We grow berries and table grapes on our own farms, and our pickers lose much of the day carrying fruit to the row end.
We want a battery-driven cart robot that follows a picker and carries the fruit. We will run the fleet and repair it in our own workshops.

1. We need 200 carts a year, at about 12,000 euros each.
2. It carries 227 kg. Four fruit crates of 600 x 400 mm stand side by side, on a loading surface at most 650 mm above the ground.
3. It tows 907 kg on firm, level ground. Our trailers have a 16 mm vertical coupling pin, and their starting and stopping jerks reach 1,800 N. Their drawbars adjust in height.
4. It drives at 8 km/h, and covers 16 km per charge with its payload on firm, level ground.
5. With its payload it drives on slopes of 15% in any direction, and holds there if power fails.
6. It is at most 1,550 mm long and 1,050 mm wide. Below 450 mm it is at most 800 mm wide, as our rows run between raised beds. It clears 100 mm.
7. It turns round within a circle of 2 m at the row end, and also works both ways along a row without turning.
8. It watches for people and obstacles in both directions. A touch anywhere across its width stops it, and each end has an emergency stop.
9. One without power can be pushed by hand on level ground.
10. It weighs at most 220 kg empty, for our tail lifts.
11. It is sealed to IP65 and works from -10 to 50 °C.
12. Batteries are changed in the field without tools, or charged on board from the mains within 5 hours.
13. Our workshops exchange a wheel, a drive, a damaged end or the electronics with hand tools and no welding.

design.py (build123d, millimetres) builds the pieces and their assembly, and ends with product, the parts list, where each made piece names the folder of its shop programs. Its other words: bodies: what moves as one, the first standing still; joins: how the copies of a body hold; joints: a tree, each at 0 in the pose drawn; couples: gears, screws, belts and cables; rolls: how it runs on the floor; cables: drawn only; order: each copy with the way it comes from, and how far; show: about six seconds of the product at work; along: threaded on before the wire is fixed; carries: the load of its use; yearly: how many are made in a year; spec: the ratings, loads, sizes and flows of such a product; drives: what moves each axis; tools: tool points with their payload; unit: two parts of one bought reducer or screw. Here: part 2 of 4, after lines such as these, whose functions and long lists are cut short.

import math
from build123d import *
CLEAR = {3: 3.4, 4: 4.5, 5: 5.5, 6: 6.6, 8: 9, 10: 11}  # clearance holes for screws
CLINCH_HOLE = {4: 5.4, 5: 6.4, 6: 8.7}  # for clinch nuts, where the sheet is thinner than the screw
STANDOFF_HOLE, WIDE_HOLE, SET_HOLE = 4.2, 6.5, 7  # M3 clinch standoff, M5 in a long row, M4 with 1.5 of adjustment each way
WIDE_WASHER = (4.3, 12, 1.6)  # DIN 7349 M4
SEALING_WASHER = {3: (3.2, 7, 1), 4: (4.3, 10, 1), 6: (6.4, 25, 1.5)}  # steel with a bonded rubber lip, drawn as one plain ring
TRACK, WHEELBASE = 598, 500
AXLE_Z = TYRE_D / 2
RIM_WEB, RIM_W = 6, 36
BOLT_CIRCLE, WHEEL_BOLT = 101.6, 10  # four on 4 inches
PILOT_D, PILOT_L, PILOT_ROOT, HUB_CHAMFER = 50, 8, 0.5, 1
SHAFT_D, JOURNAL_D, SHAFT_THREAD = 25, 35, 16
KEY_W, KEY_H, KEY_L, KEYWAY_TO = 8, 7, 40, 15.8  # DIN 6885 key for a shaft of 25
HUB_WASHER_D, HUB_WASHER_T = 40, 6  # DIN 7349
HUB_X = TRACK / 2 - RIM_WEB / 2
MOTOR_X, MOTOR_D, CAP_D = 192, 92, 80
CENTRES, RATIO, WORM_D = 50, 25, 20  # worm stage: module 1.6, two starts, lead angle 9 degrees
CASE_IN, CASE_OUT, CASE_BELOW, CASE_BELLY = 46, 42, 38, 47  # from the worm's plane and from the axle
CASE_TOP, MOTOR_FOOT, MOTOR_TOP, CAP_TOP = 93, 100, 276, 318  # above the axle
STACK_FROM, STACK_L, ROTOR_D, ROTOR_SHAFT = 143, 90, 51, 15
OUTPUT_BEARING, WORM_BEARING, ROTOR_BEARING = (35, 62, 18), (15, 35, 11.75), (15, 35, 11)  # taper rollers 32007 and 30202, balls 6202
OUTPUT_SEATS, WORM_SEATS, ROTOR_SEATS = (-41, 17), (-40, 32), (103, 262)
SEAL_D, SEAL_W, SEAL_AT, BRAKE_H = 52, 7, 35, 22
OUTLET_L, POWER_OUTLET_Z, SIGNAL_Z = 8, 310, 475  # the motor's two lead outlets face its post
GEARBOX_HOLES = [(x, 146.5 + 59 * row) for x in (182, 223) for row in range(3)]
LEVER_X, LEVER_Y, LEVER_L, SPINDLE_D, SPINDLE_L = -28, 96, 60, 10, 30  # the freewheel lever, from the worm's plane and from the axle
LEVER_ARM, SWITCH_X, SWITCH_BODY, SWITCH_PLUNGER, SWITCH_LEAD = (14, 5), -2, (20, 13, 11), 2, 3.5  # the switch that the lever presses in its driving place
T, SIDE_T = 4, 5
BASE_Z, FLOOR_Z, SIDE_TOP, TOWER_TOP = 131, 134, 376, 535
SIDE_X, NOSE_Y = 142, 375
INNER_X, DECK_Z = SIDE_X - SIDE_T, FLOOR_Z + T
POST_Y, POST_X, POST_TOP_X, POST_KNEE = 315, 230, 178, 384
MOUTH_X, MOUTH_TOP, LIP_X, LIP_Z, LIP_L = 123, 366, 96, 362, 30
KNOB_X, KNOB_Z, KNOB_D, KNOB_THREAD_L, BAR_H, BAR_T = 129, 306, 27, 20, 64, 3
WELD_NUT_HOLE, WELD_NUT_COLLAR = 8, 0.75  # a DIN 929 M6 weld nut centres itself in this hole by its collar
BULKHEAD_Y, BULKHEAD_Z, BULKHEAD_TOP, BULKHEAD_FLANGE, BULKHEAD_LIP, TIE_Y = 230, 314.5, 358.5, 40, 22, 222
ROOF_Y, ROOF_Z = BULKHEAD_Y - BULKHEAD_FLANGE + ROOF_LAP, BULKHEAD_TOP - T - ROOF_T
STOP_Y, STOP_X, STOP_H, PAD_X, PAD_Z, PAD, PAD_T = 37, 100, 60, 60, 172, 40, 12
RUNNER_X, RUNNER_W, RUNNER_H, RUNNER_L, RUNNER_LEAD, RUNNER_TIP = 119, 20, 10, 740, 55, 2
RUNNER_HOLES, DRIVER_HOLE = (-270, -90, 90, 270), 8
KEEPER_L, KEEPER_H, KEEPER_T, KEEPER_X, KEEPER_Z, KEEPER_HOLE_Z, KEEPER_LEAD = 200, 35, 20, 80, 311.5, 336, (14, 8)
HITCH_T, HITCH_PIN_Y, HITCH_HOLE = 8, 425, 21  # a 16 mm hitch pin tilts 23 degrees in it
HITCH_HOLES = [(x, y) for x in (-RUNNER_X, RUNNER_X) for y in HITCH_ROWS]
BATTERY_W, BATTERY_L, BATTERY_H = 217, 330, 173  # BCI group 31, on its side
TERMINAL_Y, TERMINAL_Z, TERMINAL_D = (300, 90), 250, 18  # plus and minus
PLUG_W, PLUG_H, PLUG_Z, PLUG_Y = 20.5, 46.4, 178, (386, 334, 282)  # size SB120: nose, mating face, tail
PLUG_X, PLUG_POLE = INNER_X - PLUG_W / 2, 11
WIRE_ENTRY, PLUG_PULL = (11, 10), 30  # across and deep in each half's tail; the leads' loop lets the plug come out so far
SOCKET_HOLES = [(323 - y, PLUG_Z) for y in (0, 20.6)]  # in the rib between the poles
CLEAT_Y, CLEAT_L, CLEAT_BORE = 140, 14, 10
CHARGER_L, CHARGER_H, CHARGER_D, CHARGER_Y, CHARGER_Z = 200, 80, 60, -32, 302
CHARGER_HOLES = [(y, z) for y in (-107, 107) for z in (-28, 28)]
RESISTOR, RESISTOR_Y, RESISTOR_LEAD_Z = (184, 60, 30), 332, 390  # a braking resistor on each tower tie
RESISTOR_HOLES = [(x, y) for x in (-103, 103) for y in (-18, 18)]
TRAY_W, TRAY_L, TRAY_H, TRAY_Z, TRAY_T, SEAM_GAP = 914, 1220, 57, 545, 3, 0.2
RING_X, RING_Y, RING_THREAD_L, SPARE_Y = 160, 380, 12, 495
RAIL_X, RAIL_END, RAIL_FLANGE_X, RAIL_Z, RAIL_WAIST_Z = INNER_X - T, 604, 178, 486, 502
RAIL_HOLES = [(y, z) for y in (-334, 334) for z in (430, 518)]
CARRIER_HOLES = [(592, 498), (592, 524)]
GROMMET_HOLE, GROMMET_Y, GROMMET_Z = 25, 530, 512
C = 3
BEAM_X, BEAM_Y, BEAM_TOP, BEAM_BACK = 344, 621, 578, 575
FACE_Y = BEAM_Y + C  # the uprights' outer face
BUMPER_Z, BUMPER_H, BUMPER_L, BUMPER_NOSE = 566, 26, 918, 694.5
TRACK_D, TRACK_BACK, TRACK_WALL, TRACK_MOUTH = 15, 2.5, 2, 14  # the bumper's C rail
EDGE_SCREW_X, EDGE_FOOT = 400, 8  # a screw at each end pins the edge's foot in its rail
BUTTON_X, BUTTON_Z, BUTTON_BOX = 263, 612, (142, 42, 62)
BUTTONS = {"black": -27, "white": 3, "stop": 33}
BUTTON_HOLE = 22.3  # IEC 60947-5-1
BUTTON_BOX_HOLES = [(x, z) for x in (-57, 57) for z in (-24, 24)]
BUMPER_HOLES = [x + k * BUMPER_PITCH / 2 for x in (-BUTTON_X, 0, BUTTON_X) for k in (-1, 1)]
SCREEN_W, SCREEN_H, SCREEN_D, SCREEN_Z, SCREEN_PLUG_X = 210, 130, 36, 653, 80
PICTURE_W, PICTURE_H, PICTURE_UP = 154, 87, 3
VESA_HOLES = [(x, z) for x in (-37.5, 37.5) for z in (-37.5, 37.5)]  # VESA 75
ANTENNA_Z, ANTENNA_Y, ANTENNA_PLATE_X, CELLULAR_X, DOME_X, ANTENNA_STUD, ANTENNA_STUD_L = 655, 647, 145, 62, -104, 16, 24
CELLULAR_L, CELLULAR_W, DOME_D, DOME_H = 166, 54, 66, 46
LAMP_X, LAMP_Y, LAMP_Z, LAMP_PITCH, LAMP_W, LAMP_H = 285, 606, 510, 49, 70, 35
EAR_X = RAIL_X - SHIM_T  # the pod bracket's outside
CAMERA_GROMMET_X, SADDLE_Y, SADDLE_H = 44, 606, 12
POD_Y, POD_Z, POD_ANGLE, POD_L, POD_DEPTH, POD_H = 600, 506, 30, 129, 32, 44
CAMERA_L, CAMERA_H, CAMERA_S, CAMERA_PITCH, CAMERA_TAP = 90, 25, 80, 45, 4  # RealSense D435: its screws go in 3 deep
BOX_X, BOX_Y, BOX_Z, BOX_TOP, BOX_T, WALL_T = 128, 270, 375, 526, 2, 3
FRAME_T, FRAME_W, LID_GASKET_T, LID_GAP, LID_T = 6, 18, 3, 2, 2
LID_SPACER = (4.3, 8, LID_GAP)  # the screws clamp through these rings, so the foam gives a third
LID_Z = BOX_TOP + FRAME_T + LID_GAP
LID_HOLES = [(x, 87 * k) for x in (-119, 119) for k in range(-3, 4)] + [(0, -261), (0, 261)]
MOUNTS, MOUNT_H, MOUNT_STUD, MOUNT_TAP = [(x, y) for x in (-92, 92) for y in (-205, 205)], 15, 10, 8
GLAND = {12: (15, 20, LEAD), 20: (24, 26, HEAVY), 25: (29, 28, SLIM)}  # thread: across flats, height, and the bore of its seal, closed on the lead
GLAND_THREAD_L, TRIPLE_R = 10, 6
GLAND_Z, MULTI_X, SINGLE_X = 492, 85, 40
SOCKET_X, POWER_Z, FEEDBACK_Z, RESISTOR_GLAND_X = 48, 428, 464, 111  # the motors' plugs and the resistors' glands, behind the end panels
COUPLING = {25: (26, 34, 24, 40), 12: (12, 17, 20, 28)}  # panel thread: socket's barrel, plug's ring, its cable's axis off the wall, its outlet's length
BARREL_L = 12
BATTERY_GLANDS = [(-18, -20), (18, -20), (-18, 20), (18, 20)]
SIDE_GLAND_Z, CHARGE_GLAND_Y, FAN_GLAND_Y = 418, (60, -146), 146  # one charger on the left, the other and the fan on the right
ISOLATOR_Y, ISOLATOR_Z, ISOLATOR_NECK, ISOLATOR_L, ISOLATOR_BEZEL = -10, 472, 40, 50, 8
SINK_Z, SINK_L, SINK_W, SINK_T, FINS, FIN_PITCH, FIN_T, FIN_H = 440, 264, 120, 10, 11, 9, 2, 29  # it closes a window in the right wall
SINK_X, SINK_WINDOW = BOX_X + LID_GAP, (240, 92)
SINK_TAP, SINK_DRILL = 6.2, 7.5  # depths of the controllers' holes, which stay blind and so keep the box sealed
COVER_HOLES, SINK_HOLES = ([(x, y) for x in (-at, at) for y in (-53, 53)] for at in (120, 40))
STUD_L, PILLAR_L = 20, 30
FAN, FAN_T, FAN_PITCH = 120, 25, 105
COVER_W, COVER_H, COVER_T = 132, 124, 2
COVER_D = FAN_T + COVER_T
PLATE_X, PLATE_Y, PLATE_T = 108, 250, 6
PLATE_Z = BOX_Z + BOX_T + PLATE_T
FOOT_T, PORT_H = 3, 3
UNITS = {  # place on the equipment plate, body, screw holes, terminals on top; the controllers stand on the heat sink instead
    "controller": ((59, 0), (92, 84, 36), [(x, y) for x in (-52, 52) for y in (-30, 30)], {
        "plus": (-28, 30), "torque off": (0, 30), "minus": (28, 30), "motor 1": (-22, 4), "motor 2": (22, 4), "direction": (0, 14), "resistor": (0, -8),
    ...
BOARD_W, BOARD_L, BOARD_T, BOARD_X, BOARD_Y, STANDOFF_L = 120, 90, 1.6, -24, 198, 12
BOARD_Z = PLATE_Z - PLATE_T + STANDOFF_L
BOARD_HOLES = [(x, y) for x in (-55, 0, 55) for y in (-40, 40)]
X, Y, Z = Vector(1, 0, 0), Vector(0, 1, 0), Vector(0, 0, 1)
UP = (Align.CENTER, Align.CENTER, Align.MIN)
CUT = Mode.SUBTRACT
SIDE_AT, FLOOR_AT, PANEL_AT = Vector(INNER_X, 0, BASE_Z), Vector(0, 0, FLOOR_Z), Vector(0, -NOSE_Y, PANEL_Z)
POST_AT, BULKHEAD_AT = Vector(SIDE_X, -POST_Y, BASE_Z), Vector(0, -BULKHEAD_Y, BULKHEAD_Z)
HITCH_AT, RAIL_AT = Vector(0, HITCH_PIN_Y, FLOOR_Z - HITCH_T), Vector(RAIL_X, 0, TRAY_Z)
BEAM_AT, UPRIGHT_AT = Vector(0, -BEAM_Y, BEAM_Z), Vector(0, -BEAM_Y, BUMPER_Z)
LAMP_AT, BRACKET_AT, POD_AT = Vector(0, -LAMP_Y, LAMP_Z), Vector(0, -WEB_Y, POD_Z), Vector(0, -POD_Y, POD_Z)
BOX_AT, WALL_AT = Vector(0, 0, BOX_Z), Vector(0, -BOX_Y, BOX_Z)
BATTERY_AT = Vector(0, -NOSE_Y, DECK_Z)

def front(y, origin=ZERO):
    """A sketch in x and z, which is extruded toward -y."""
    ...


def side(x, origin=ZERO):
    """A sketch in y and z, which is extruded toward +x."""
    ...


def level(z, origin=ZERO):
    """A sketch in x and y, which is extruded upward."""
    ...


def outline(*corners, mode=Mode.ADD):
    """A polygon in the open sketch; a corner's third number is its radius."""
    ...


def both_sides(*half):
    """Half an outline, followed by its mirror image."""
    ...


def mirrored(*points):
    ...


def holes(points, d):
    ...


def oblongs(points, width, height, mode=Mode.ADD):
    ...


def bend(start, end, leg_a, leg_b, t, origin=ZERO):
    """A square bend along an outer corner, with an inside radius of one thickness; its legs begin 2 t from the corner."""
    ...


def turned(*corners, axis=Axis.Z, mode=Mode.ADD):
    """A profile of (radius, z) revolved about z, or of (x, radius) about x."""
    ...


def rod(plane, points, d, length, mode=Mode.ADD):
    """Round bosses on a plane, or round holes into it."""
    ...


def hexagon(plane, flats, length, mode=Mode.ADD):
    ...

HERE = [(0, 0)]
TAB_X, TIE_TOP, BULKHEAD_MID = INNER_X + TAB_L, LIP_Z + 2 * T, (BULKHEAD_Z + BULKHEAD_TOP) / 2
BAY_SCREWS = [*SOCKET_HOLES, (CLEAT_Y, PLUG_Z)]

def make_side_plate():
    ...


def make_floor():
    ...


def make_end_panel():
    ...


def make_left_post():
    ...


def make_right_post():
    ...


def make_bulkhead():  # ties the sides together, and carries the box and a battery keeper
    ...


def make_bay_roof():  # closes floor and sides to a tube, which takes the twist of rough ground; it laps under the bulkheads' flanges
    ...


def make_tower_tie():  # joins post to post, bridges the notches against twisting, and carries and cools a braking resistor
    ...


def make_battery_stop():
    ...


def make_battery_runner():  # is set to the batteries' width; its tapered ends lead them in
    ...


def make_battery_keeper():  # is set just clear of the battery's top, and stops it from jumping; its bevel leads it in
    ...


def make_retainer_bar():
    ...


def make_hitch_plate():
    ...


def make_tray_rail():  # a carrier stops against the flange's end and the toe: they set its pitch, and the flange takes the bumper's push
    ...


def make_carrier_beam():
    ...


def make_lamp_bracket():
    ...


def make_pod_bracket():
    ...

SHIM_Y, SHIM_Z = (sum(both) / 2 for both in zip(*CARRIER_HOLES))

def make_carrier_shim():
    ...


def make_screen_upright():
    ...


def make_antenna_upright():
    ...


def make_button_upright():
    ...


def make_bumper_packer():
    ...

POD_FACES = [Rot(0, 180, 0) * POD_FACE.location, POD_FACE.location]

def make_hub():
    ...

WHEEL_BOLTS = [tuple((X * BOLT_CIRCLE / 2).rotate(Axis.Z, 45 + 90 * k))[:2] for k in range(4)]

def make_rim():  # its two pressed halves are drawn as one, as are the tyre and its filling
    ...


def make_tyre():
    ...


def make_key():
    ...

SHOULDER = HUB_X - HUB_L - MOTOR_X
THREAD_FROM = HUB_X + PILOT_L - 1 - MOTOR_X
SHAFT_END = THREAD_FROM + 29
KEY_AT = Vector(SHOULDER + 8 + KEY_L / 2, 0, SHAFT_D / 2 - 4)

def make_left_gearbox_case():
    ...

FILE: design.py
def make_right_gearbox_case():
    with BuildPart() as case:
        add(mirror(make_left_gearbox_case(), Plane.YZ, mode=Mode.PRIVATE))
    return case.part


def make_freewheel_lever():  # a quarter turn up opens the dog clutch between worm wheel and shaft, and a detent keeps it; the clutch isn't drawn
    with BuildPart() as lever:
        turned((0, -SPINDLE_L), (SPINDLE_D / 2, -SPINDLE_L), (SPINDLE_D / 2, 0), (10, 0), (10, 9, 1), (0, 9))
        with BuildSketch(level(3)):
            with Locations((LEVER_L / 2, 0)):
                SlotOverall(LEVER_L, LEVER_ARM[0])
        extrude(amount=LEVER_ARM[1])
    return lever.part


def make_lever_switch():  # its contact is closed only while the lever's arm holds the plunger down
    width, depth, height = SWITCH_BODY
    with BuildPart() as switch:
        with BuildSketch(level(-SWITCH_PLUNGER)):
            RectangleRounded(width, depth, 1.5, align=(Align.CENTER, Align.MIN))
        extrude(amount=-height)
        rod(level(0), [(0, depth - 3.5)], 4, -SWITCH_PLUNGER)
    return switch.part


def make_output_shaft():
    journal, seat, thread, collar = JOURNAL_D / 2, SHAFT_D / 2 - 0.01, SHAFT_THREAD / 2, JOURNAL_D / 2 + 3
    inner, outer = OUTPUT_SEATS[0] + OUTPUT_BEARING[2], OUTPUT_SEATS[1]
    with BuildPart() as shaft:
        turned((OUTPUT_SEATS[0], 0), (OUTPUT_SEATS[0], journal), (inner, journal), (inner, collar), (outer, collar), (outer, journal), (SHOULDER, journal), (SHOULDER, seat, 0.8),
               (THREAD_FROM - 1, seat), (THREAD_FROM, seat - 1), (THREAD_FROM, thread), (SHAFT_END - 1, thread), (SHAFT_END, thread - 1), (SHAFT_END, 0), axis=Axis.X)
        with BuildSketch(Plane(KEY_AT)):
            SlotOverall(KEY_L, KEY_W)
        extrude(amount=KEY_H, mode=CUT)
    return shaft.part


def make_worm_wheel():  # wheel and worm are drawn to their pitch circles, without teeth
    bore, pitch = JOURNAL_D / 2 + 3, CENTRES - WORM_D / 2 - 0.2
    with BuildPart() as wheel:
        turned(*both_sides((14, bore), (14, bore + 7), (7, bore + 9), (7, pitch - 7), (11, pitch - 6), (11, pitch)), axis=Axis.X)
    return wheel.part


def make_worm():
    shaft, low, high = ROTOR_SHAFT / 2, WORM_SEATS[0] + WORM_BEARING[2], WORM_SEATS[1]
    with BuildPart() as worm:
        turned((0, WORM_SEATS[0]), (shaft, WORM_SEATS[0]), (shaft, low), (shaft + 2, low), (shaft + 2, -22), (WORM_D / 2, -20), (WORM_D / 2, 20), (shaft + 2, 22), (shaft + 2, high),
               (shaft, high), (shaft, 56), (13, 56), (13, 90), (shaft, 90), (shaft, 66), (0, 66))
    return worm.part


def make_motor_rotor():
    shaft, low, high, top = ROTOR_SHAFT / 2, ROTOR_SEATS[0] + ROTOR_BEARING[2], ROTOR_SEATS[1], MOTOR_TOP + BRAKE_H + 6
    with BuildPart() as rotor:
        turned((0, 66), (shaft, 66), (shaft, low), (shaft + 2, low), (shaft + 2, STACK_FROM), (ROTOR_D / 2, STACK_FROM), (ROTOR_D / 2, STACK_FROM + STACK_L),
               (shaft + 2, STACK_FROM + STACK_L), (shaft + 2, high), (shaft, high), (shaft, top), (0, top))
    return rotor.part


def make_motor_stator():
    bore, back, top = ROTOR_D / 2 + 0.6, MOTOR_D / 2 - 4, STACK_FROM + STACK_L
    with BuildPart() as stator:
        turned((bore, STACK_FROM), (bore + 2, STACK_FROM), (bore + 2, STACK_FROM - 18, 4), (back - 4, STACK_FROM - 18, 4), (back - 4, STACK_FROM), (back, STACK_FROM),
               (back, top), (back - 4, top), (back - 4, top + 18, 4), (bore + 2, top + 18, 4), (bore + 2, top), (bore, top))
    return stator.part


def make_motor_housing():
    wall, seat, width = MOTOR_D / 2 - 4, ROTOR_BEARING[1] / 2, ROTOR_BEARING[2]
    with BuildPart() as housing:
        turned((14, MOTOR_FOOT), (MOTOR_D / 2, MOTOR_FOOT), (MOTOR_D / 2, MOTOR_TOP, 2), (14, MOTOR_TOP), (14, ROTOR_SEATS[1] + width), (seat, ROTOR_SEATS[1] + width), (seat, ROTOR_SEATS[1]),
               (wall, ROTOR_SEATS[1]), (wall, ROTOR_SEATS[0] + width), (seat, ROTOR_SEATS[0] + width), (seat, ROTOR_SEATS[0]), (14, ROTOR_SEATS[0]))
        rod(side(MOTOR_D / 2 - 3), [(0, POWER_OUTLET_Z - AXLE_Z)], 20, OUTLET_L + 3)
    return housing.part


def make_motor_cap():
    with BuildPart() as cap:
        turned((CAP_D / 2, MOTOR_TOP), (CAP_D / 2, CAP_TOP, 3), (0, CAP_TOP), (0, CAP_TOP - 2.5), (CAP_D / 2 - 2.5, CAP_TOP - 2.5), (CAP_D / 2 - 2.5, MOTOR_TOP))
        rod(side(CAP_D / 2 - 2), [(0, SIGNAL_Z - AXLE_Z)], 13, OUTLET_L + 2)
        rod(side(2 - CAP_D / 2), [(0, SIGNAL_Z - AXLE_Z)], 10, -2 * OUTLET_L)  # potted elbow for the lever switch's lead
    return cap.part


def make_motor_brake():
    top = MOTOR_TOP + BRAKE_H
    with BuildPart() as brake:
        turned((31, MOTOR_TOP), (35, MOTOR_TOP), (35, top, 1), (9, top), (9, MOTOR_TOP + 6), (31, MOTOR_TOP + 6))
    return brake.part


def make_encoder():
    foot = MOTOR_TOP + BRAKE_H
    with BuildPart() as encoder:
        turned((9, foot), (20, foot), (20, foot + 12, 2), (0, foot + 12), (0, foot + 7), (9, foot + 7))
    return encoder.part


def make_ring(bore, outside, width):
    with BuildPart() as ring:
        Cylinder(outside / 2, width, align=UP)
        Cylinder(bore / 2, width, align=UP, mode=CUT)
    return ring.part


def make_brake_disc():
    return make_ring(ROTOR_SHAFT, 58, 5)


def make_inner_ring(bore, outside, width):
    return make_ring(bore, bore + 0.32 * (outside - bore), width)


def make_outer_ring(bore, outside, width):
    return make_ring(bore + 0.32 * (outside - bore) + 0.1, outside, width)


def make_shaft_seal():
    with BuildPart() as seal:
        turned((JOURNAL_D / 2, 1), (JOURNAL_D / 2 + 3, 1), (JOURNAL_D / 2 + 3, SEAL_W - 2), (SEAL_D / 2 - 2, SEAL_W - 2), (SEAL_D / 2 - 2, 0), (SEAL_D / 2, 0), (SEAL_D / 2, SEAL_W), (JOURNAL_D / 2, SEAL_W))
    return seal.part


# Electronics box: 5052 aluminium, welded

SINK_STUDS = COVER_HOLES + SINK_HOLES
SINK_OUTLINE, SINK_OPENING = (both_sides((length / 2, -width / 2, r), (length / 2, width / 2, r)) for length, width, r in ((SINK_L, SINK_W, 1), (*SINK_WINDOW, 6)))


def make_box_tub():
    t, end = BOX_T, BOX_Y - WALL_T
    with BuildPart() as tub:
        with BuildSketch():
            Rectangle(2 * (BOX_X - 2 * t), 2 * end)
            holes(MOUNTS, CLEAR[6])
            holes(BATTERY_GLANDS, 20.4)
        extrude(amount=t)
        for way in (-1, 1):
            bend((way * BOX_X, -end, 0), (way * BOX_X, end, 0), X * -way, Z, t)
            with BuildSketch(side(way * BOX_X, BOX_AT)):
                outline(*both_sides((end, BOX_Z + 2 * t), (end, BOX_TOP)))
                holes([(CHARGE_GLAND_Y[way < 0], SIDE_GLAND_Z)], 12.4)
                if way > 0:
                    holes([(ISOLATOR_Y, ISOLATOR_Z)], ISOLATOR_NECK + 0.4)
                else:
                    holes([(FAN_GLAND_Y, SIDE_GLAND_Z)], 12.4)
                    holes([(y, SINK_Z + z) for y, z in SINK_STUDS], 4)
                    outline(*[(y, SINK_Z + z, r) for y, z, r in SINK_OPENING], mode=CUT)
            extrude(amount=-way * t)
    return tub.part


WALL_GLANDS = {25: mirrored((MULTI_X, GLAND_Z)), 12: mirrored((SINGLE_X, GLAND_Z), (RESISTOR_GLAND_X, RESISTOR_LEAD_Z))}
WALL_SOCKETS = {25: mirrored((SOCKET_X, POWER_Z)), 12: mirrored((SOCKET_X, FEEDBACK_Z))}


def make_box_end_wall():
    with BuildPart() as wall:
        with BuildSketch(front(WALL_T - BOX_Y, WALL_AT)):
            outline(*both_sides((BOX_X, BOX_Z, 2 * BOX_T), (BOX_X, BOX_TOP)))
            for thread, places in (*WALL_GLANDS.items(), *WALL_SOCKETS.items()):
                holes(places, thread + 0.4)
            holes([(0, GLAND_Z)], 20.4)
        extrude(amount=WALL_T)
    return wall.part


LID_OUTLINE = both_sides((BOX_X, -BOX_Y, 1), (BOX_X, BOX_Y, 1))
BOX_OPENING = both_sides((BOX_X - FRAME_W, FRAME_W - BOX_Y, 6), (BOX_X - FRAME_W, BOX_Y - FRAME_W, 6))


def lid_shaped(thickness, hole, frame):
    with BuildPart() as flat:
        with BuildSketch():
            outline(*LID_OUTLINE)
            holes(LID_HOLES, hole)
            if frame:
                outline(*BOX_OPENING, mode=CUT)
        extrude(amount=thickness)
    return flat.part


def make_box_rim():
    return lid_shaped(FRAME_T, 4, True)


def make_lid_gasket():
    return lid_shaped(LID_GASKET_T, LID_SPACER[1], True)


def make_box_lid():
    return lid_shaped(LID_T, 5, False)


def unit_holes(*units):
    return [(UNITS[unit][0][0] + x, UNITS[unit][0][1] + y) for unit in units for x, y in UNITS[unit][2]]


PLATE_SCREWS = unit_holes("router", "computer", "fuse", "fuse box", "converter", "contactor", "relay")
CONTROLLER_SCREWS = mirrored(*unit_holes("controller"))


def make_equipment_plate():  # spreads the computer's heat into the tub
    with BuildPart() as plate:
        with BuildSketch():
            RectangleRounded(2 * PLATE_X, 2 * PLATE_Y, 3)
            RectangleRounded(76, 80, 12, mode=CUT)
            holes(MOUNTS, 7)
            holes(PLATE_SCREWS, 4)
            holes([(BOARD_X + x, BOARD_Y + y) for x, y in BOARD_HOLES], STANDOFF_HOLE)
        extrude(amount=PLATE_T)
    return plate.part


def sink_section():
    """The heat sink's profile, as (y, z)."""
    half, tip = FIN_T / 2, SINK_T + FIN_H
    middles = [FIN_PITCH * (k - (FINS - 1) / 2) for k in range(FINS)]
    fins = [corner for y in middles for corner in ((y - half, SINK_T), (y - half, tip), (y + half, tip), (y + half, SINK_T))]
    return [(-SINK_W / 2, 0), (-SINK_W / 2, SINK_T), *fins, (SINK_W / 2, SINK_T), (SINK_W / 2, 0)]

def make_heat_sink():  # both motor controllers are screwed to its back, on thermal paste
    with BuildPart() as sink:
        with BuildSketch(Plane.YZ):
            outline(*sink_section())
        extrude(amount=SINK_L / 2, both=True)
        rod(level(0), SINK_STUDS, 5, SINK_T, CUT)
        rod(level(0), CONTROLLER_SCREWS, 4, SINK_TAP, CUT)
        rod(level(0), CONTROLLER_SCREWS, 3.3, SINK_DRILL, CUT)
    return sink.part


def make_sink_gasket():
    with BuildPart() as gasket:
        with BuildSketch():
            outline(*SINK_OUTLINE)
            outline(*SINK_OPENING, mode=CUT)
            holes(SINK_STUDS, LID_SPACER[1])
        extrude(amount=LID_GASKET_T)
    return gasket.part


def make_interface_board():
    with BuildPart() as board:
        with BuildSketch():
            Rectangle(BOARD_W, BOARD_L)
            holes(BOARD_HOLES, 3.2)
        extrude(amount=BOARD_T)
    return board.part


FAN_HOLES = [(x * FAN_PITCH / 2, y * FAN_PITCH / 2) for x in (-1, 1) for y in (-1, 1)]


def make_fan_cover():  # the air comes in at the grille; the flanges keep it between the fins, to both ends of the sink
    t, half, high = COVER_T, COVER_W / 2, COVER_H / 2
    with BuildPart() as cover:
        with BuildSketch(level(COVER_D - t)):
            Rectangle(COVER_W - 4 * t, COVER_H)
            holes(FAN_HOLES, CLEAR[4])
            for radius in (20, 29, 38, 47, 56):
                for start in range(0, 360, 90):
                    gap = math.degrees(4.5 / radius)
                    SlotArc(Edge.make_circle(radius, start_angle=start + gap, end_angle=start + 90 - gap), 5, mode=CUT)
        extrude(amount=t)
        for way in (-1, 1):
            bend((way * half, -high, COVER_D), (way * half, high, COVER_D), X * -way, -Z, t)
            with BuildSketch(side(way * half)):
                outline(*both_sides((high, 2 * t), (high, COVER_D - 2 * t)))
            extrude(amount=-way * t)
            bend((way * (half - t), -high, 0), (way * (half - t), high, 0), X * way, Z, t)
            with BuildSketch():
                outline((way * (half + t), -high), (way * SINK_L / 2, -high, 5), (way * SINK_L / 2, high, 5), (way * (half + t), high))
                holes([(x, y) for x, y in COVER_HOLES if x * way > 0], 5)
            extrude(amount=t)
    return cover.part


# Bought electrical units

def make_unit(kind):  # a box on a foot plate, with its terminals on top
    _, (width, length, height), screws, ports = UNITS[kind]
    with BuildPart() as unit:
        with BuildSketch():
            RectangleRounded(2 * screws[-1][0] + 10, length, 4)
            holes(screws, CLEAR[4])
        extrude(amount=FOOT_T)
        with BuildSketch():
            RectangleRounded(width, length, 20 if kind == "contactor" else 4)
        extrude(amount=height)
        if kind == "computer":  # cooling ribs
            with BuildSketch(level(height)):
                with GridLocations(10, 0, int(width / 10) - 1, 1):
                    Rectangle(5, length - 54)
            extrude(amount=-6, mode=CUT)
        for name, place in ports.items():
            rod(level(height), [place], 22 if name.startswith("motor") else 12, PORT_H)
    return unit.part


ISOLATOR_SPINDLE = [(0, -14), (8, -14), (8, -10), (5, -10), (5, 0)]


def make_isolator():  # its barrel goes through the wall from outside
    barrel, foot = ISOLATOR_NECK / 2, 6 - BOX_T - ISOLATOR_L
    with BuildPart() as switch:
        turned((0, foot), (barrel - 1, foot), (barrel - 1, -GLAND_THREAD_L), (barrel, -GLAND_THREAD_L), (barrel, 0), (barrel + 6, 0), (barrel + 6, ISOLATOR_BEZEL, 2), (0, ISOLATOR_BEZEL))
        turned(*[(r, ISOLATOR_BEZEL + z) for r, z in ISOLATOR_SPINDLE], (0, ISOLATOR_BEZEL), mode=CUT)
        rod(level(foot), mirrored((12, 0)), 12, -6)
    return switch.part


def make_isolator_knob():
    with BuildPart() as knob:
        turned(*ISOLATOR_SPINDLE, (19, 0), (17, 5), (0, 5))
        with BuildSketch():
            SlotOverall(38, 10)
        extrude(amount=18)
    return knob.part


def make_fan():  # frame and impeller are one solid
    with BuildPart() as fan:
        with BuildSketch():
            RectangleRounded(FAN, FAN, 4)
            Circle(FAN / 2 - 2, mode=CUT)
            Circle(21)
            with PolarLocations(38, 7):
                Rectangle(42, 12, rotation=15)
            holes(FAN_HOLES, CLEAR[4])
        extrude(amount=FAN_T)
    return fan.part


def make_battery():
    with BuildPart() as battery:
        Box(BATTERY_W, BATTERY_L, BATTERY_H, align=(Align.CENTER, Align.MIN, Align.MIN))
        fillet(battery.edges().filter_by(Axis.X), 4)
        rod(side(-BATTERY_W / 2, BATTERY_AT), [(-y, TERMINAL_Z) for y in TERMINAL_Y], TERMINAL_D, -13)
    return battery.part


POLES = [(0, -PLUG_POLE), (0, PLUG_POLE)]


def make_battery_plug():
    with BuildPart() as plug:
        with BuildSketch(front(0)):
            RectangleRounded(PLUG_W, PLUG_H, 3)
        extrude(amount=PLUG_Y[0] - PLUG_Y[1])
        with BuildSketch(front(0)):
            Rectangle(6, PLUG_H - 10)
        extrude(amount=-6)
        rod(front(PLUG_Y[1] - PLUG_Y[0]), POLES, WIRE_ENTRY[0], -WIRE_ENTRY[1], CUT)
    return plug.part


def make_battery_socket():
    with BuildPart() as socket:
        with BuildSketch(front(0)):
            RectangleRounded(PLUG_W, PLUG_H, 3)
        extrude(amount=PLUG_Y[2] - PLUG_Y[1])
        with BuildSketch(front(0)):
            Rectangle(6, PLUG_H - 10)
        extrude(amount=-6, mode=CUT)
        rod(front(PLUG_Y[1] - PLUG_Y[2]), POLES, *WIRE_ENTRY, CUT)
        rod(side(-PLUG_W / 2), [(PLUG_Y[1] - y, z - PLUG_Z) for y, z in SOCKET_HOLES], 5, PLUG_W, CUT)
    return socket.part


def make_cable_cleat():
    with BuildPart() as cleat:
        with BuildSketch(front(0)):
            RectangleRounded(PLUG_W, PLUG_H, 3)
            holes(POLES, CLEAT_BORE)
        extrude(amount=CLEAT_L / 2, both=True)
        rod(side(-PLUG_W / 2), HERE, CLEAR[4], PLUG_W, CUT)
    return cleat.part


def keyed_insert(barrel, play, mode):
    """The D-shaped contact carrier, which lets a plug in one way round."""
    with BuildSketch(level(BARREL_L)) as insert:
        Circle(barrel / 2 - 2 - play)
        oblongs([(-barrel / 2, 0)], barrel / 2 + 2 * play, barrel, CUT)
    extrude(insert.sketch, play - 7, mode=mode)


def make_panel_socket(thread):  # the flat that clocks it in the wall isn't drawn
    barrel, ring, _, _ = COUPLING[thread]
    with BuildPart() as socket:
        turned((0, -GLAND_THREAD_L), (thread / 2, -GLAND_THREAD_L), (thread / 2, 0), (ring / 2, 0), (ring / 2, 3), (barrel / 2, 3), (barrel / 2, BARREL_L - 1), (barrel / 2 - 1, BARREL_L), (0, BARREL_L))
        keyed_insert(barrel, 0, CUT)
    return socket.part


def make_angled_plug(thread):  # its coupling ring, which screws on to the socket, is drawn as one with it
    barrel, ring, axis, outlet = COUPLING[thread]
    with BuildPart() as plug:
        turned((barrel / 2, 3), (ring / 2, 3), (ring / 2, BARREL_L + 2), (ring / 2 - 2, BARREL_L + 2), (ring / 2 - 2, axis + ring / 3, 2), (0, axis + ring / 3), (0, BARREL_L), (barrel / 2, BARREL_L))
        keyed_insert(barrel, 0.05, Mode.ADD)
        rod(side(0), [(0, axis)], 0.6 * ring, outlet)
    return plug.part


def make_charger():
    with BuildPart() as charger:
        with BuildSketch(side(0)):
            RectangleRounded(CHARGER_L, CHARGER_H, 6)
        extrude(amount=CHARGER_D)
        fillet(charger.faces().sort_by(Axis.X)[-1].edges(), 5)
        with BuildSketch(side(0)):
            RectangleRounded(CHARGER_L + 26, CHARGER_H - 8, 5)
            holes(CHARGER_HOLES, CLEAR[5])
        extrude(amount=FOOT_T)
        with BuildSketch(side(CHARGER_D)):  # ribs and the lamp panel
            with Locations((-22, 0)):
                with GridLocations(10, 0, 13, 1):
                    Rectangle(4, CHARGER_H - 16)
            with Locations((70, 0)):
                RectangleRounded(38, 38, 4)
        extrude(amount=-1.5, mode=CUT)
        rod(front(CHARGER_L / 2), [(CHARGER_D / 2, 10)], 13, -8)
        with BuildSketch(front(CHARGER_L / 2)):  # capped mains inlet, IEC 60320 C14
            with Locations((CHARGER_D / 2, -10)):
                RectangleRounded(32, 24, 3)
        extrude(amount=-3)
    return charger.part


def make_braking_resistor():  # a lead comes out of each end
    length, width, height = RESISTOR
    with BuildPart() as resistor:
        with BuildSketch():
            RectangleRounded(2 * RESISTOR_HOLES[-1][0] + 12, width, 4)
            holes(RESISTOR_HOLES, CLEAR[4])
        extrude(amount=FOOT_T)
        with BuildSketch(Plane.YZ):
            outline(*both_sides((width / 2, 0), (width / 2 - 4, height, 2)))
            with Locations((0, height)):  # cooling ribs
                with GridLocations(6, 0, 7, 1):
                    Rectangle(3, 6, mode=CUT)
        extrude(amount=length / 2, both=True)
    return resistor.part


def make_screen():
    with BuildPart() as screen:
        with BuildSketch(front(0)):
            RectangleRounded(SCREEN_W, SCREEN_H, 1.5)
        extrude(amount=SCREEN_D)
        with BuildSketch(front(-SCREEN_D)):
            with Locations((0, PICTURE_UP)):
                Rectangle(PICTURE_W, PICTURE_H)
            with Locations((62, -56)):  # pilot lamp
                Rectangle(7, 7)
        extrude(amount=-2, mode=CUT)
        with BuildSketch(front(-SCREEN_D)):  # two keys
            with Locations((93, 2)):
                RectangleRounded(15, 36, 2)
            holes([(93, 2 + z) for z in (-8, 8)], 10)
        extrude(amount=-0.6, mode=CUT)
        rod(front(0), VESA_HOLES, 4, 8, CUT)
        with BuildSketch(front(0)):  # angled plugs
            with Locations(*mirrored((SCREEN_PLUG_X, -28))):
                RectangleRounded(16, 30, 3)
        extrude(amount=-13)
    return screen.part


def make_pane(width, height):
    with BuildPart() as pane:
        with BuildSketch(front(0)):
            Rectangle(width, height)
        extrude(amount=1.5)
    return pane.part


def make_button_box():
    width, depth, height = BUTTON_BOX
    with BuildPart() as box:
        with BuildSketch(front(0)):
            RectangleRounded(width, height, 9)
        extrude(amount=depth)
        fillet(box.faces().sort_by(Axis.Y)[0].edges(), 3)
        with BuildSketch(front(-31)):  # the lid's seam
            RectangleRounded(width + 2, height + 2, 10)
            RectangleRounded(width - 1.6, height - 1.6, 8.2, mode=CUT)
        extrude(amount=0.8, mode=CUT)
        with BuildSketch(front(-20)):  # hanging eye
            with Locations((width / 2 + 3, 0)):
                SlotOverall(24, 16)
            holes([(width / 2 + 7, 0)], 6)
        extrude(amount=6)
        rod(front(-depth), [(x, 0) for x in BUTTONS.values()], BUTTON_HOLE, -30, CUT)
        rod(front(-depth), BUTTON_BOX_HOLES, 7, -3, CUT)
        rod(front(0), BUTTON_BOX_HOLES, 4, 8, CUT)
    return box.part


def make_push_button():
    with BuildPart() as button:
        turned((0, -30), (BUTTON_HOLE / 2, -30), (BUTTON_HOLE / 2, 0), (10, 0), (10, 10, 1.5), (0, 10))
    return button.part


def make_button_bezel():
    with BuildPart() as bezel:
        turned((10, 0), (14, 0), (12, 7), (10, 7))
    return bezel.part


def make_stop_button():
    with BuildPart() as button:
        turned((0, -30), (BUTTON_HOLE / 2, -30), (BUTTON_HOLE / 2, 0), (14, 0), (14, 13), (20, 19), (20, 25, 2), (10, 28, 20), (0, 28))
    return button.part


def make_box_gland():
    with BuildPart() as gland:
        hexagon(level(0), 26, 6)
        turned((0, 6), (11, 6), (11, 13, 4), (0, 13))
    return gland.part


def make_lid_screw_head():
    with BuildPart() as head:
        Cylinder(3.2, 2.5, align=UP)
        with Locations((0, 0, 1.5)):
            Box(4, 0.8, 1, align=UP, mode=CUT)
            Box(0.8, 4, 1, align=UP, mode=CUT)
    return head.part


def lamp_shape(inset):
    """Two long arcs with round ends."""
    with BuildSketch() as shape:
        with BuildLine():
            tip = LAMP_W / 2 + 5
            ThreePointArc((-tip, 0), (0, LAMP_H / 2 - inset), (tip, 0))
            ThreePointArc((tip, 0), (0, inset - LAMP_H / 2), (-tip, 0))
        make_face()
        fillet(shape.vertices(), 9)
    return shape.sketch


LAMP_HOLES = mirrored((LAMP_PITCH / 2, 0))
LAMP_BASE, LAMP_LENS, LAMP_SEAT = 18, 4, 19


def make_lamp():
    with BuildPart() as lamp:
        extrude(lamp_shape(0), LAMP_BASE)
        rod(level(0), LAMP_HOLES, CLEAR[4], LAMP_BASE, CUT)
        rod(level(0), HERE, 10, -5)
    return lamp.part


def make_lamp_lens():
    with BuildPart() as lens:
        extrude(lamp_shape(1), LAMP_LENS)
        chamfer(lens.faces().sort_by(Axis.Z)[-1].edges(), 1.5)
        rod(level(0), LAMP_HOLES, CLEAR[4], LAMP_LENS, CUT)
        rod(level(LAMP_SEAT - LAMP_BASE), LAMP_HOLES, 8.4, LAMP_LENS, CUT)
        rod(level(LAMP_LENS), HERE, 24, -0.6, CUT)
    return lens.part


def make_safety_edge():
    half, nose, neck = BUMPER_H / 2, FACE_Y + TRACK_D - BUMPER_NOSE, TRACK_MOUTH / 2 - 0.1
    with BuildPart() as edge:
        with BuildSketch(Plane.YZ):
            outline((0, half), (nose, half, half - 0.5), (nose, -half, half - 0.5), (0, -half))
        extrude(amount=BUMPER_L / 2, both=True)
        with BuildSketch(Plane.YZ):  # barbed foot
            outline((0, neck), (0, -neck), (TRACK_WALL, -neck), (TRACK_WALL, -neck - 1.5), (EDGE_FOOT, 2 - neck), (EDGE_FOOT, neck - 2), (TRACK_WALL, neck + 1.5), (TRACK_WALL, neck))
        extrude(amount=TRAY_W / 2, both=True)
        rod(front(EDGE_FOOT), mirrored((EDGE_SCREW_X, 0)), 4, EDGE_FOOT - TRACK_WALL, CUT)  # punched at fitting, clear of the contact strip
    return edge.part


def make_cellular_antenna():
    with BuildPart() as antenna:
        with BuildSketch(level(4)):
            RectangleRounded(CELLULAR_L - 8, CELLULAR_W - 6, 8)
        with BuildSketch(level(36)):
            RectangleRounded(CELLULAR_L - 20, CELLULAR_W - 16, 8)
        loft()
        fillet(antenna.faces().sort_by(Axis.Z)[-1].edges(), 4)
        with BuildSketch():  # the rim of its base
            RectangleRounded(CELLULAR_L, CELLULAR_W, 11)
        extrude(amount=4)
        rod(level(0), HERE, ANTENNA_STUD, -ANTENNA_STUD_L)
    return antenna.part


def make_gnss_antenna():
    with BuildPart() as antenna:
        with BuildSketch(Plane.XZ):
            with BuildLine():
                Polyline((3, DOME_H), (0, DOME_H), (0, 0), (DOME_D / 2, 0), (DOME_D / 2, 4))
                RadiusArc((DOME_D / 2, 4), (3, DOME_H), -55)
            make_face()
        revolve(axis=Axis.Z)
        rod(level(0), HERE, ANTENNA_STUD, -ANTENNA_STUD_L)
    return antenna.part


# Standard parts

TRIPLE = [tuple((Y * TRIPLE_R).rotate(Axis.Z, 120 * k))[:2] for k in range(3)]
BUTTON_HEAD = {3: (5.7, 1.65, 2), 4: (7.6, 2.2, 2.5), 5: (9.5, 2.75, 3), 6: (10.5, 3.3, 4), 8: (14, 4.4, 5)}  # ISO 7380: head, height, key
LOCK_NUT = {4: (7, 3.2, 5), 8: (13, 6.8, 9.2), 16: (24, 14.8, 19.6)}  # ISO 10511: across flats, hexagon, height
CLINCH_BODY = {4: (7.9, 2), 5: (8.7, 2), 6: (11, 4)}  # across, height
THIN_NUT = {6: (11, 5), 12: (15, 4), 16: (22, 5), 20: (24, 5), 25: (30, 5), 40: (46, 5)}  # weld nut, and nuts for glands, antennas and the isolator: across flats, height


def make_screw(d, length):
    head, height, key = BUTTON_HEAD[d]
    with BuildPart() as screw:
        with BuildSketch(Plane.XZ):
            with BuildLine():
                Polyline((0.21 * head, height), (0, height), (0, -length), (0.4 * d, -length), (d / 2, 0.1 * d - length), (d / 2, 0), (head / 2, 0), (head / 2, 0.15 * height))
                RadiusArc((head / 2, 0.15 * height), (0.21 * head, height), -0.6 * head)
            make_face()
        revolve(axis=Axis.Z)
        hexagon(level(height), key, -0.6 * height, CUT)
    return screw.part


def make_wheel_bolt():
    with BuildPart() as bolt:
        hexagon(level(0), 16, 6.4)
        rod(level(0), HERE, WHEEL_BOLT, -16)
    return bolt.part


def make_lock_nut(d):
    flats, hexagon_h, height = LOCK_NUT[d]
    with BuildPart() as nut:
        hexagon(level(0), flats, hexagon_h)
        turned((0, hexagon_h), (0.47 * flats, hexagon_h), (0.4 * flats, height), (0, height))
        rod(level(0), HERE, d, height, CUT)
    return nut.part


def make_thin_nut(d):
    with BuildPart() as nut:
        hexagon(level(0), *THIN_NUT[d])
        rod(level(0), HERE, d, THIN_NUT[d][1], CUT)
    return nut.part


def make_weld_nut():
    flats, height = THIN_NUT[6]
    with BuildPart() as nut:
        hexagon(level(0), flats, height)
        rod(level(0), HERE, WELD_NUT_HOLE - 0.1, -WELD_NUT_COLLAR)
        rod(level(height), HERE, 6, -height - WELD_NUT_COLLAR, CUT)
    return nut.part


def make_clinch_nut(d):
    body, height = CLINCH_BODY[d]
    with BuildPart() as nut:
        turned((d / 2, -0.9), (CLINCH_HOLE[d] / 2, -0.9), (CLINCH_HOLE[d] / 2, 0), (body / 2, 0), (body / 2, height), (d / 2, height))
    return nut.part


def make_stud():  # clinch studs and standoffs are drawn without their flush heads
    with BuildPart() as stud:
        Cylinder(2, STUD_L, align=UP)
    return stud.part


def make_pillar():
    with BuildPart() as pillar:
        hexagon(level(0), 7, PILLAR_L)
        rod(level(0), HERE, 4, PILLAR_L, CUT)
    return pillar.part


def make_gland(thread):
    flats, height, bore = GLAND[thread]
    with BuildPart() as gland:
        turned((0, -GLAND_THREAD_L), (thread / 2, -GLAND_THREAD_L), (thread / 2, height - 6), (flats / 2 - 0.5, height - 6), (flats / 2 - 0.5, height, 3), (0, height))
        hexagon(level(0), flats, 4)
        hexagon(level(7), flats, height - 13)
        rod(level(-GLAND_THREAD_L), TRIPLE if thread == 25 else HERE, bore, GLAND_THREAD_L + height, CUT)
    return gland.part


def make_vent():
    with BuildPart() as vent:
        hexagon(level(0), 24, 12)
        rod(level(0), HERE, 20, -GLAND_THREAD_L)
        rod(level(-GLAND_THREAD_L), HERE, 10, 18, CUT)
    return vent.part


def make_grommet(wall, hole=GROMMET_HOLE, opening=GROMMET_HOLE - 6):
    bore, groove, lip = opening / 2, hole / 2, hole / 2 + 1.5
    with BuildPart() as grommet:
        turned((bore, -2), (groove, -2), (lip, 0), (groove, 0), (groove, wall), (lip, wall), (groove, wall + 2), (bore, wall + 2))
    return grommet.part


def make_rubber_mount():
    with BuildPart() as mount:
        turned((0, -MOUNT_STUD), (3, -MOUNT_STUD), (3, 0), (12.5, 0), (12.5, MOUNT_H), (3, MOUNT_H), (3, MOUNT_H - MOUNT_TAP), (0, MOUNT_H - MOUNT_TAP))
    return mount.part


def make_battery_pad():  # the battery squeezes it by a third
    with BuildPart() as pad:
        Box(PAD, PAD, PAD_T, align=UP)
    return pad.part


def make_knob():
    with BuildPart() as knob:
        turned((0, -KNOB_THREAD_L), (3, -KNOB_THREAD_L), (3, 0), (7, 0), (7, 8), (KNOB_D / 2, 10), (KNOB_D / 2, 20, 2), (0, 20))
    return knob.part


def make_ring_screw():
    with BuildPart() as screw:
        turned((0, -RING_THREAD_L), (3, -RING_THREAD_L), (3, 0), (10, 0), (10, 3), (5, 6), (0, 6))
        with Locations(Pos(0, 0, 15) * Rot(90, 0, 0)):
            Torus(12, 1.5)
    return screw.part


def make_cable_saddle():
    with BuildPart() as saddle:
        with BuildSketch(front(6)):
            outline(*both_sides((13, -SADDLE_H, 5), (13, 0)))
            holes([(0, -SADDLE_H / 2)], 6)
        extrude(amount=12)
    return saddle.part


# Places

def on(point, way, across=None):
    """A piece whose z axis points along way."""
    return Plane(Vector(point), x_dir=across, z_dir=Vector(way)).location


def twice(*places):
    """At the front or on the left, and turned half round."""
    return [Rot(0, 0, turn) * place for turn in (0, 180) for place in places]


CORNERS = {"front left": (1, -1), "rear right": (-1, 1), "front right": (-1, -1), "rear left": (1, 1)}
AXLES = [Pos(x * MOTOR_X, y * WHEELBASE / 2, AXLE_Z) * Rot(0, 0, 90 - 90 * x) for x, y in CORNERS.values()]
MOTORS = [Pos(x * MOTOR_X, y * (WHEELBASE / 2 - CENTRES), AXLE_Z) * Rot(0, 0, y * 90) for x, y in CORNERS.values()]
WHEELS = [axle * Pos(TRACK / 2 - MOTOR_X, 0, 0) for axle in AXLES]
BOTH = (-1, 1)


def on_axles(*distances):
    return [axle * on((x, 0, 0), X, Z) for axle in AXLES for x in distances]


def on_motors(*heights):
    return [motor * Pos(0, 0, z) for motor in MOTORS for z in heights]


def on_pods(*places):
    return twice(*[Pos(POD_AT) * face * place for face in POD_FACES for place in places])


def on_lamps(*places):
    return twice(*[on((way * LAMP_X, -LAMP_Y, LAMP_Z), -Y, X) * place for way in BOTH for place in places])


def on_buttons(*points, depth=BUTTON_BOX[1]):
    return twice(*[on((BUTTON_X + x, -FACE_Y - depth, BUTTON_Z + z), -Y, X) for x, z in points])


GLANDS = {thread: [(place, WALL_T) for place in twice(*[on((x, -BOX_Y, z), -Y, X) for x, z in places])] for thread, places in WALL_GLANDS.items()}
GLANDS[20] = [(on((x, y, BOX_Z), -Z, X), BOX_T) for x, y in BATTERY_GLANDS]
SOCKETS = {thread: [(place, WALL_T) for place in twice(*[on((x, -BOX_Y, z), -Y, X * x) for x, z in places])] for thread, places in WALL_SOCKETS.items()}
SIDE_GLANDS = [(on((way * BOX_X, y, SIDE_GLAND_Z), X * way, Y), BOX_T) for way, y in zip((1, -1, -1), (*CHARGE_GLAND_Y, FAN_GLAND_Y))]
VENTS = [(place, WALL_T) for place in twice(on((0, -BOX_Y, GLAND_Z), -Y, Z))]
WINDOW, SINK, COVER = (on((-x, 0, SINK_Z), -X, Y) for x in (BOX_X, SINK_X, SINK_X + SINK_T + PILLAR_L))
SINK_BACK, ISOLATOR = on((-SINK_X, 0, SINK_Z), X, Y), on((BOX_X, ISOLATOR_Y, ISOLATOR_Z), X, Y)
CONTROLLERS = [SINK_BACK * Pos(way * UNITS["controller"][0][0], 0, 0) for way in BOTH]
ON_PLATE = {unit: Pos(*place, PLATE_Z) for unit, (place, *_) in UNITS.items()}
UNDER_FLANGES = [*twice(*[on((x, y, BULKHEAD_TOP - T), -Z) for x, y in MOUNTS if y < 0]), *twice(*[on((RING_X, way * RING_Y, TRAY_Z - T), -Z) for way in BOTH])]
RUNNER_SEATS = twice(*[Pos(RUNNER_X, y, DECK_Z + RUNNER_H) for y in RUNNER_HOLES])
KEEPER_SEATS = twice(*[on((way * KEEPER_X, -BULKHEAD_Y - KEEPER_T, KEEPER_HOLE_Z), -Y) for way in BOTH])
CAMERA_SEATS = on_pods(*[on((CAMERA_S + way * CAMERA_PITCH / 2, 0, -POD_DEPTH), -Z) for way in BOTH])
RESISTORS = twice(Pos(0, -RESISTOR_Y, TIE_TOP))
SWITCHES = [Pos(x * (MOTOR_X + SWITCH_X), y * (WHEELBASE / 2 - CENTRES - CASE_OUT), AXLE_Z - LEVER_ARM[0] / 2) * Rot(0, 0, 90 + 90 * y) for x, y in CORNERS.values()]
SCREEN, REAR = Pos(0, -FACE_Y, SCREEN_Z), Rot(0, 0, 180)


def behind(fittings):
    return [place * Pos(0, 0, -wall) * Rot(180, 0, 0) for place, wall in fittings]


def each(part, places):
    return [place * part for place in places]


if __name__ == "__main__":
    assembly = Compound(children=[
        Pos(FLOOR_AT) * make_floor(),  # Floor-1
        *each(make_side_plate(), twice(Pos(SIDE_AT))),  # Side plate
        *each(make_end_panel(), twice(Pos(PANEL_AT))),  # End panel
        *each(make_left_post(), twice(Pos(POST_AT))),  # Left post
        *each(make_right_post(), twice(Pos(-SIDE_X, -POST_Y, BASE_Z))),  # Right post
        *each(make_bulkhead(), twice(Pos(BULKHEAD_AT))),  # Bulkhead
        *each(make_tower_tie(), twice(Pos(0, -TIE_Y, LIP_Z + T))),  # Tower tie
        Pos(0, 0, ROOF_Z) * make_bay_roof(),  # Bay roof-1
        Pos(0, 0, DECK_Z) * make_battery_stop(),  # Battery stop-1
        *each(make_battery_pad(), twice(*[on((way * PAD_X, -STOP_Y, PAD_Z), -Y, X) for way in BOTH])),  # Battery pad
        *each(make_battery_runner(), twice(Pos(RUNNER_X, 0, DECK_Z))),  # Battery runner
        *each(make_battery_keeper(), twice(Pos(0, -BULKHEAD_Y, KEEPER_Z))),  # Battery keeper
        *each(make_ring(*WIDE_WASHER), RUNNER_SEATS + KEEPER_SEATS),  # Wide washer
        *each(make_screw(4, 16), [seat * Pos(0, 0, WIDE_WASHER[2]) for seat in RUNNER_SEATS]),  # Runner screw, thread lock
        *each(make_screw(4, 25), [seat * Pos(0, 0, WIDE_WASHER[2]) for seat in KEEPER_SEATS]),  # Keeper screw, thread lock
        Pos(HITCH_AT) * make_hitch_plate(),  # Hitch plate-1
        *each(make_screw(8, 16), [on((x, y, FLOOR_Z - HITCH_T), -Z) for x, y in HITCH_HOLES]),  # Hitch screw, thread lock
        *each(make_battery(), twice(Pos(BATTERY_AT))),  # Battery
        *each(make_battery_plug(), twice(Pos(-PLUG_X, -PLUG_Y[1], PLUG_Z))),  # Battery plug
        *each(make_battery_socket(), twice(Pos(-PLUG_X, -PLUG_Y[1], PLUG_Z))),  # Battery socket
        *each(make_cable_cleat(), twice(Pos(-PLUG_X, -CLEAT_Y, PLUG_Z))),  # Cable cleat
        *each(make_screw(4, 25), twice(*[on((PLUG_W - INNER_X, -y, z), X) for y, z in BAY_SCREWS])),  # Socket screw
        *each(make_weld_nut(), twice(*[on((way * KNOB_X, T - NOSE_Y, KNOB_Z), Y, Z) for way in BOTH])),  # Weld nut
        *each(make_retainer_bar(), twice(Pos(0, -NOSE_Y, KNOB_Z))),  # Retainer bar
        *each(make_knob(), twice(*[on((way * KNOB_X, -NOSE_Y - BAR_T, KNOB_Z), -Y) for way in BOTH])),  # Retainer knob
        *each(make_charger(), twice(Pos(SIDE_X, CHARGER_Y, CHARGER_Z))),  # Charger
        *each(make_screw(5, 8), twice(*[on((SIDE_X + FOOT_T, CHARGER_Y + y, CHARGER_Z + z), X) for y, z in CHARGER_HOLES])),  # Charger screw, thread lock
        *each(make_braking_resistor(), RESISTORS),  # Braking resistor

        *each(make_screw(4, 8), [seat * Pos(x, y, FOOT_T) for seat in RESISTORS for x, y in RESISTOR_HOLES]),  # Resistor screw, thread lock

        *each(make_left_gearbox_case(), twice(Pos(MOTOR_X, -WHEELBASE / 2, AXLE_Z))),  # Left gearbox case
        *each(make_right_gearbox_case(), twice(Pos(-MOTOR_X, -WHEELBASE / 2, AXLE_Z))),  # Right gearbox case
        *each(make_screw(6, 16), [on((a * x, b * POST_Y, z), Y * b) for a, b in CORNERS.values() for x, z in GEARBOX_HOLES]),  # Gearbox screw, thread lock
        *each(make_freewheel_lever(), [on((a * (MOTOR_X + LEVER_X), b * (WHEELBASE / 2 - LEVER_Y), AXLE_Z), Y * -b, X * a) for a, b in CORNERS.values()]),  # Freewheel lever
        *each(make_lever_switch(), SWITCHES),  # Lever switch
        *each(make_output_shaft(), AXLES),  # Output shaft
        *each(make_worm_wheel(), AXLES),  # Worm wheel
        *each(make_inner_ring(*OUTPUT_BEARING), on_axles(*OUTPUT_SEATS)),  # Output bearing inner ring
        *each(make_outer_ring(*OUTPUT_BEARING), on_axles(*OUTPUT_SEATS)),  # Output bearing outer ring
        *each(make_shaft_seal(), on_axles(SEAL_AT)),  # Shaft seal
        *each(make_worm(), MOTORS),  # Worm
        *each(make_inner_ring(*WORM_BEARING), on_motors(*WORM_SEATS)),  # Worm bearing inner ring
        *each(make_outer_ring(*WORM_BEARING), on_motors(*WORM_SEATS)),  # Worm bearing outer ring
        *each(make_inner_ring(*ROTOR_BEARING), on_motors(*ROTOR_SEATS)),  # Rotor bearing inner ring
        *each(make_outer_ring(*ROTOR_BEARING), on_motors(*ROTOR_SEATS)),  # Rotor bearing outer ring
        *each(make_motor_housing(), MOTORS),  # Motor housing
        *each(make_motor_stator(), MOTORS),  # Motor stator
        *each(make_motor_rotor(), MOTORS),  # Motor rotor
        *each(make_brake_disc(), on_motors(MOTOR_TOP + 0.5)),  # Brake disc
        *each(make_motor_brake(), MOTORS),  # Motor brake
        *each(make_encoder(), MOTORS),  # Encoder
        *each(make_motor_cap(), MOTORS),  # Motor cap
        *each(make_key(), [axle * Pos(KEY_AT) for axle in AXLES]),  # Key
        *each(make_hub(), on_axles(HUB_X - MOTOR_X)),  # Hub
        *each(make_ring(SHAFT_THREAD + 1, HUB_WASHER_D, HUB_WASHER_T), on_axles(HUB_X + PILOT_L - MOTOR_X)),  # Hub washer
        *each(make_lock_nut(SHAFT_THREAD), on_axles(HUB_X + PILOT_L + HUB_WASHER_T - MOTOR_X)),  # Hub nut
        *each(make_rim(), on_axles(TRACK / 2 - MOTOR_X)),  # Rim
        *each(make_tyre(), WHEELS),  # Tyre
        *each(make_wheel_bolt(), [seat * Pos(x, y) for seat in on_axles(HUB_X + RIM_WEB - MOTOR_X) for x, y in WHEEL_BOLTS]),  # Wheel bolt, thread lock

        *each(make_rubber_mount(), [Pos(x, y, BULKHEAD_TOP) for x, y in MOUNTS]),  # Rubber mount
        *each(make_ring(*SEALING_WASHER[6]), [Pos(x, y, BULKHEAD_TOP + MOUNT_H) for x, y in MOUNTS]),  # Mount sealing washer
        Pos(BOX_AT) * make_box_tub(),  # Box tub-1
        *each(make_box_end_wall(), twice(Pos(WALL_AT))),  # Box end wall
        Pos(0, 0, BOX_TOP) * make_box_rim(),  # Box rim-1
        Pos(0, 0, BOX_TOP + FRAME_T) * make_lid_gasket(),  # Lid gasket-1
        Pos(0, 0, LID_Z) * make_box_lid(),  # Box lid-1
        *each(make_ring(*LID_SPACER), [Pos(x, y, BOX_TOP + FRAME_T) for x, y in LID_HOLES]),  # Lid spacer
        *each(make_ring(*SEALING_WASHER[4]), [Pos(x, y, LID_Z + LID_T) for x, y in LID_HOLES]),  # Lid sealing washer
        *each(make_screw(4, 12), [Pos(x, y, LID_Z + LID_T + SEALING_WASHER[4][2]) for x, y in LID_HOLES]),  # Lid screw
        *each(make_gland(25), [place for place, _ in GLANDS[25]]),  # Triple gland
        *each(make_gland(20), [place for place, _ in GLANDS[20]]),  # Power gland
        *each(make_gland(12), [place for place, _ in GLANDS[12]]),  # Signal gland
        *each(make_gland(12), [place for place, _ in SIDE_GLANDS]),  # Side gland
        *each(make_vent(), [place for place, _ in VENTS]),  # Vent
        *each(make_panel_socket(25), [place for place, _ in SOCKETS[25]]),  # Motor socket
        *each(make_angled_plug(25), [place for place, _ in SOCKETS[25]]),  # Motor plug
        *each(make_panel_socket(12), [place for place, _ in SOCKETS[12]]),  # Feedback socket
        *each(make_angled_plug(12), [place for place, _ in SOCKETS[12]]),  # Feedback plug
        *each(make_thin_nut(25), behind(GLANDS[25] + SOCKETS[25])),  # Triple gland nut
        *each(make_thin_nut(20), behind(GLANDS[20] + VENTS)),  # Power gland nut
        *each(make_thin_nut(12), behind(GLANDS[12] + SIDE_GLANDS + SOCKETS[12])),  # Signal gland nut
        ISOLATOR * make_isolator(),  # Isolator switch-1
        ISOLATOR * Pos(0, 0, ISOLATOR_BEZEL) * make_isolator_knob(),  # Isolator knob-1
        *each(make_thin_nut(ISOLATOR_NECK), behind([(ISOLATOR, BOX_T)])),  # Isolator nut
        *each(make_stud(), [WINDOW * Pos(x, y, -BOX_T) for x, y in SINK_STUDS]),  # Sink stud
        WINDOW * make_sink_gasket(),  # Sink gasket-1
        *each(make_ring(*LID_SPACER), [WINDOW * Pos(x, y) for x, y in SINK_STUDS]),  # Sink spacer
        SINK * make_heat_sink(),  # Heat sink-1
        *each(make_unit("controller"), CONTROLLERS),  # Motor controller
        *each(make_screw(4, 8), [SINK_BACK * Pos(x, y, FOOT_T) for x, y in CONTROLLER_SCREWS]),  # Controller screw, thread lock
        *each(make_lock_nut(4), [SINK * Pos(x, y, SINK_T) for x, y in SINK_HOLES]),  # Sink nut
        *each(make_pillar(), [SINK * Pos(x, y, SINK_T) for x, y in COVER_HOLES]),  # Cover pillar, thread lock
        COVER * make_fan_cover(),  # Fan cover-1
        *each(make_screw(4, 8), [COVER * Pos(x, y, COVER_T) for x, y in COVER_HOLES]),  # Cover screw, thread lock
        COVER * make_fan(),  # Fan-1
        *each(make_screw(4, 35), [COVER * Pos(x, y, COVER_D) for x, y in FAN_HOLES]),  # Fan screw
        *each(make_lock_nut(4), [COVER * on((x, y, 0), -Z) for x, y in FAN_HOLES]),  # Fan nut
        Pos(0, 0, PLATE_Z - PLATE_T) * make_equipment_plate(),  # Equipment plate-1
        *each(make_screw(6, 16), [Pos(x, y, PLATE_Z) for x, y in MOUNTS]),  # Mount screw
        ON_PLATE["router"] * make_unit("router"),  # Router-1
        ON_PLATE["computer"] * make_unit("computer"),  # Computer-1
        ON_PLATE["fuse"] * make_unit("fuse"),  # Main fuse-1
        ON_PLATE["fuse box"] * make_unit("fuse box"),  # Fuse box-1
        ON_PLATE["converter"] * make_unit("converter"),  # Converter-1
        ON_PLATE["contactor"] * make_unit("contactor"),  # Contactor-1
        ON_PLATE["relay"] * make_unit("relay"),  # Safety relay-1
        *each(make_screw(4, 8), [Pos(x, y, PLATE_Z + FOOT_T) for x, y in PLATE_SCREWS]),  # Plate screw, thread lock
        *each(make_ring(3, STANDOFF_HOLE, STANDOFF_L), [Pos(BOARD_X + x, BOARD_Y + y, PLATE_Z - PLATE_T) for x, y in BOARD_HOLES]),  # Standoff
        Pos(BOARD_X, BOARD_Y, BOARD_Z) * make_interface_board(),  # Interface board-1
        *each(make_screw(3, 8), [Pos(BOARD_X + x, BOARD_Y + y, BOARD_Z + BOARD_T) for x, y in BOARD_HOLES]),  # Board screw

        *each(make_tray_rail(), twice(Pos(RAIL_AT))),  # Tray rail
        *each(make_screw(8, 20), twice(*[on((SIDE_X, y, z), X) for y, z in RAIL_HOLES])),  # Rail screw
        *each(make_lock_nut(8), twice(*[on((RAIL_X, y, z), -X) for y, z in RAIL_HOLES])),  # Rail nut
        *each(make_grommet(T), twice(*[on((RAIL_X, way * GROMMET_Y, GROMMET_Z), X) for way in BOTH])),  # Rail grommet
        *each(make_carrier_beam(), twice(Pos(BEAM_AT))),  # Carrier beam
        *each(make_pod_bracket(), twice(Pos(BRACKET_AT))),  # Pod bracket
        *each(make_lamp_bracket(), twice(*[Pos(LAMP_AT + X * way * LAMP_X) for way in BOTH])),  # Lamp bracket
        Pos(UPRIGHT_AT) * make_screen_upright(),  # Screen upright-1
        REAR * Pos(UPRIGHT_AT) * make_antenna_upright(),  # Antenna upright-1
        *each(make_button_upright(), twice(Pos(UPRIGHT_AT + X * BUTTON_X))),  # Button upright
        *each(make_bumper_packer(), twice(Pos(UPRIGHT_AT - X * BUTTON_X))),  # Bumper packer
        *each(make_clinch_nut(6), [*twice(*[on((way * (EAR_X - C), -y, z), X * -way) for way in BOTH for y, z in CARRIER_HOLES]), *UNDER_FLANGES]),  # Clinch nut M6
        *each(make_clinch_nut(5), twice(*[on((x, C - BEAM_Y, BUMPER_Z), Y) for x in BUMPER_HOLES])),  # Clinch nut M5
        *each(make_clinch_nut(4), on_lamps(*[on((x, y, -C), -Z) for x, y in LAMP_HOLES])),  # Clinch nut M4
        *each(make_carrier_shim(), twice(*[on((way * EAR_X, -SHIM_Y, SHIM_Z), X * way, Y) for way in BOTH])),  # Carrier shim
        *each(make_screw(6, 16), twice(*[on((way * INNER_X, -y, z), X * way) for way in BOTH for y, z in CARRIER_HOLES])),  # Carrier screw, thread lock
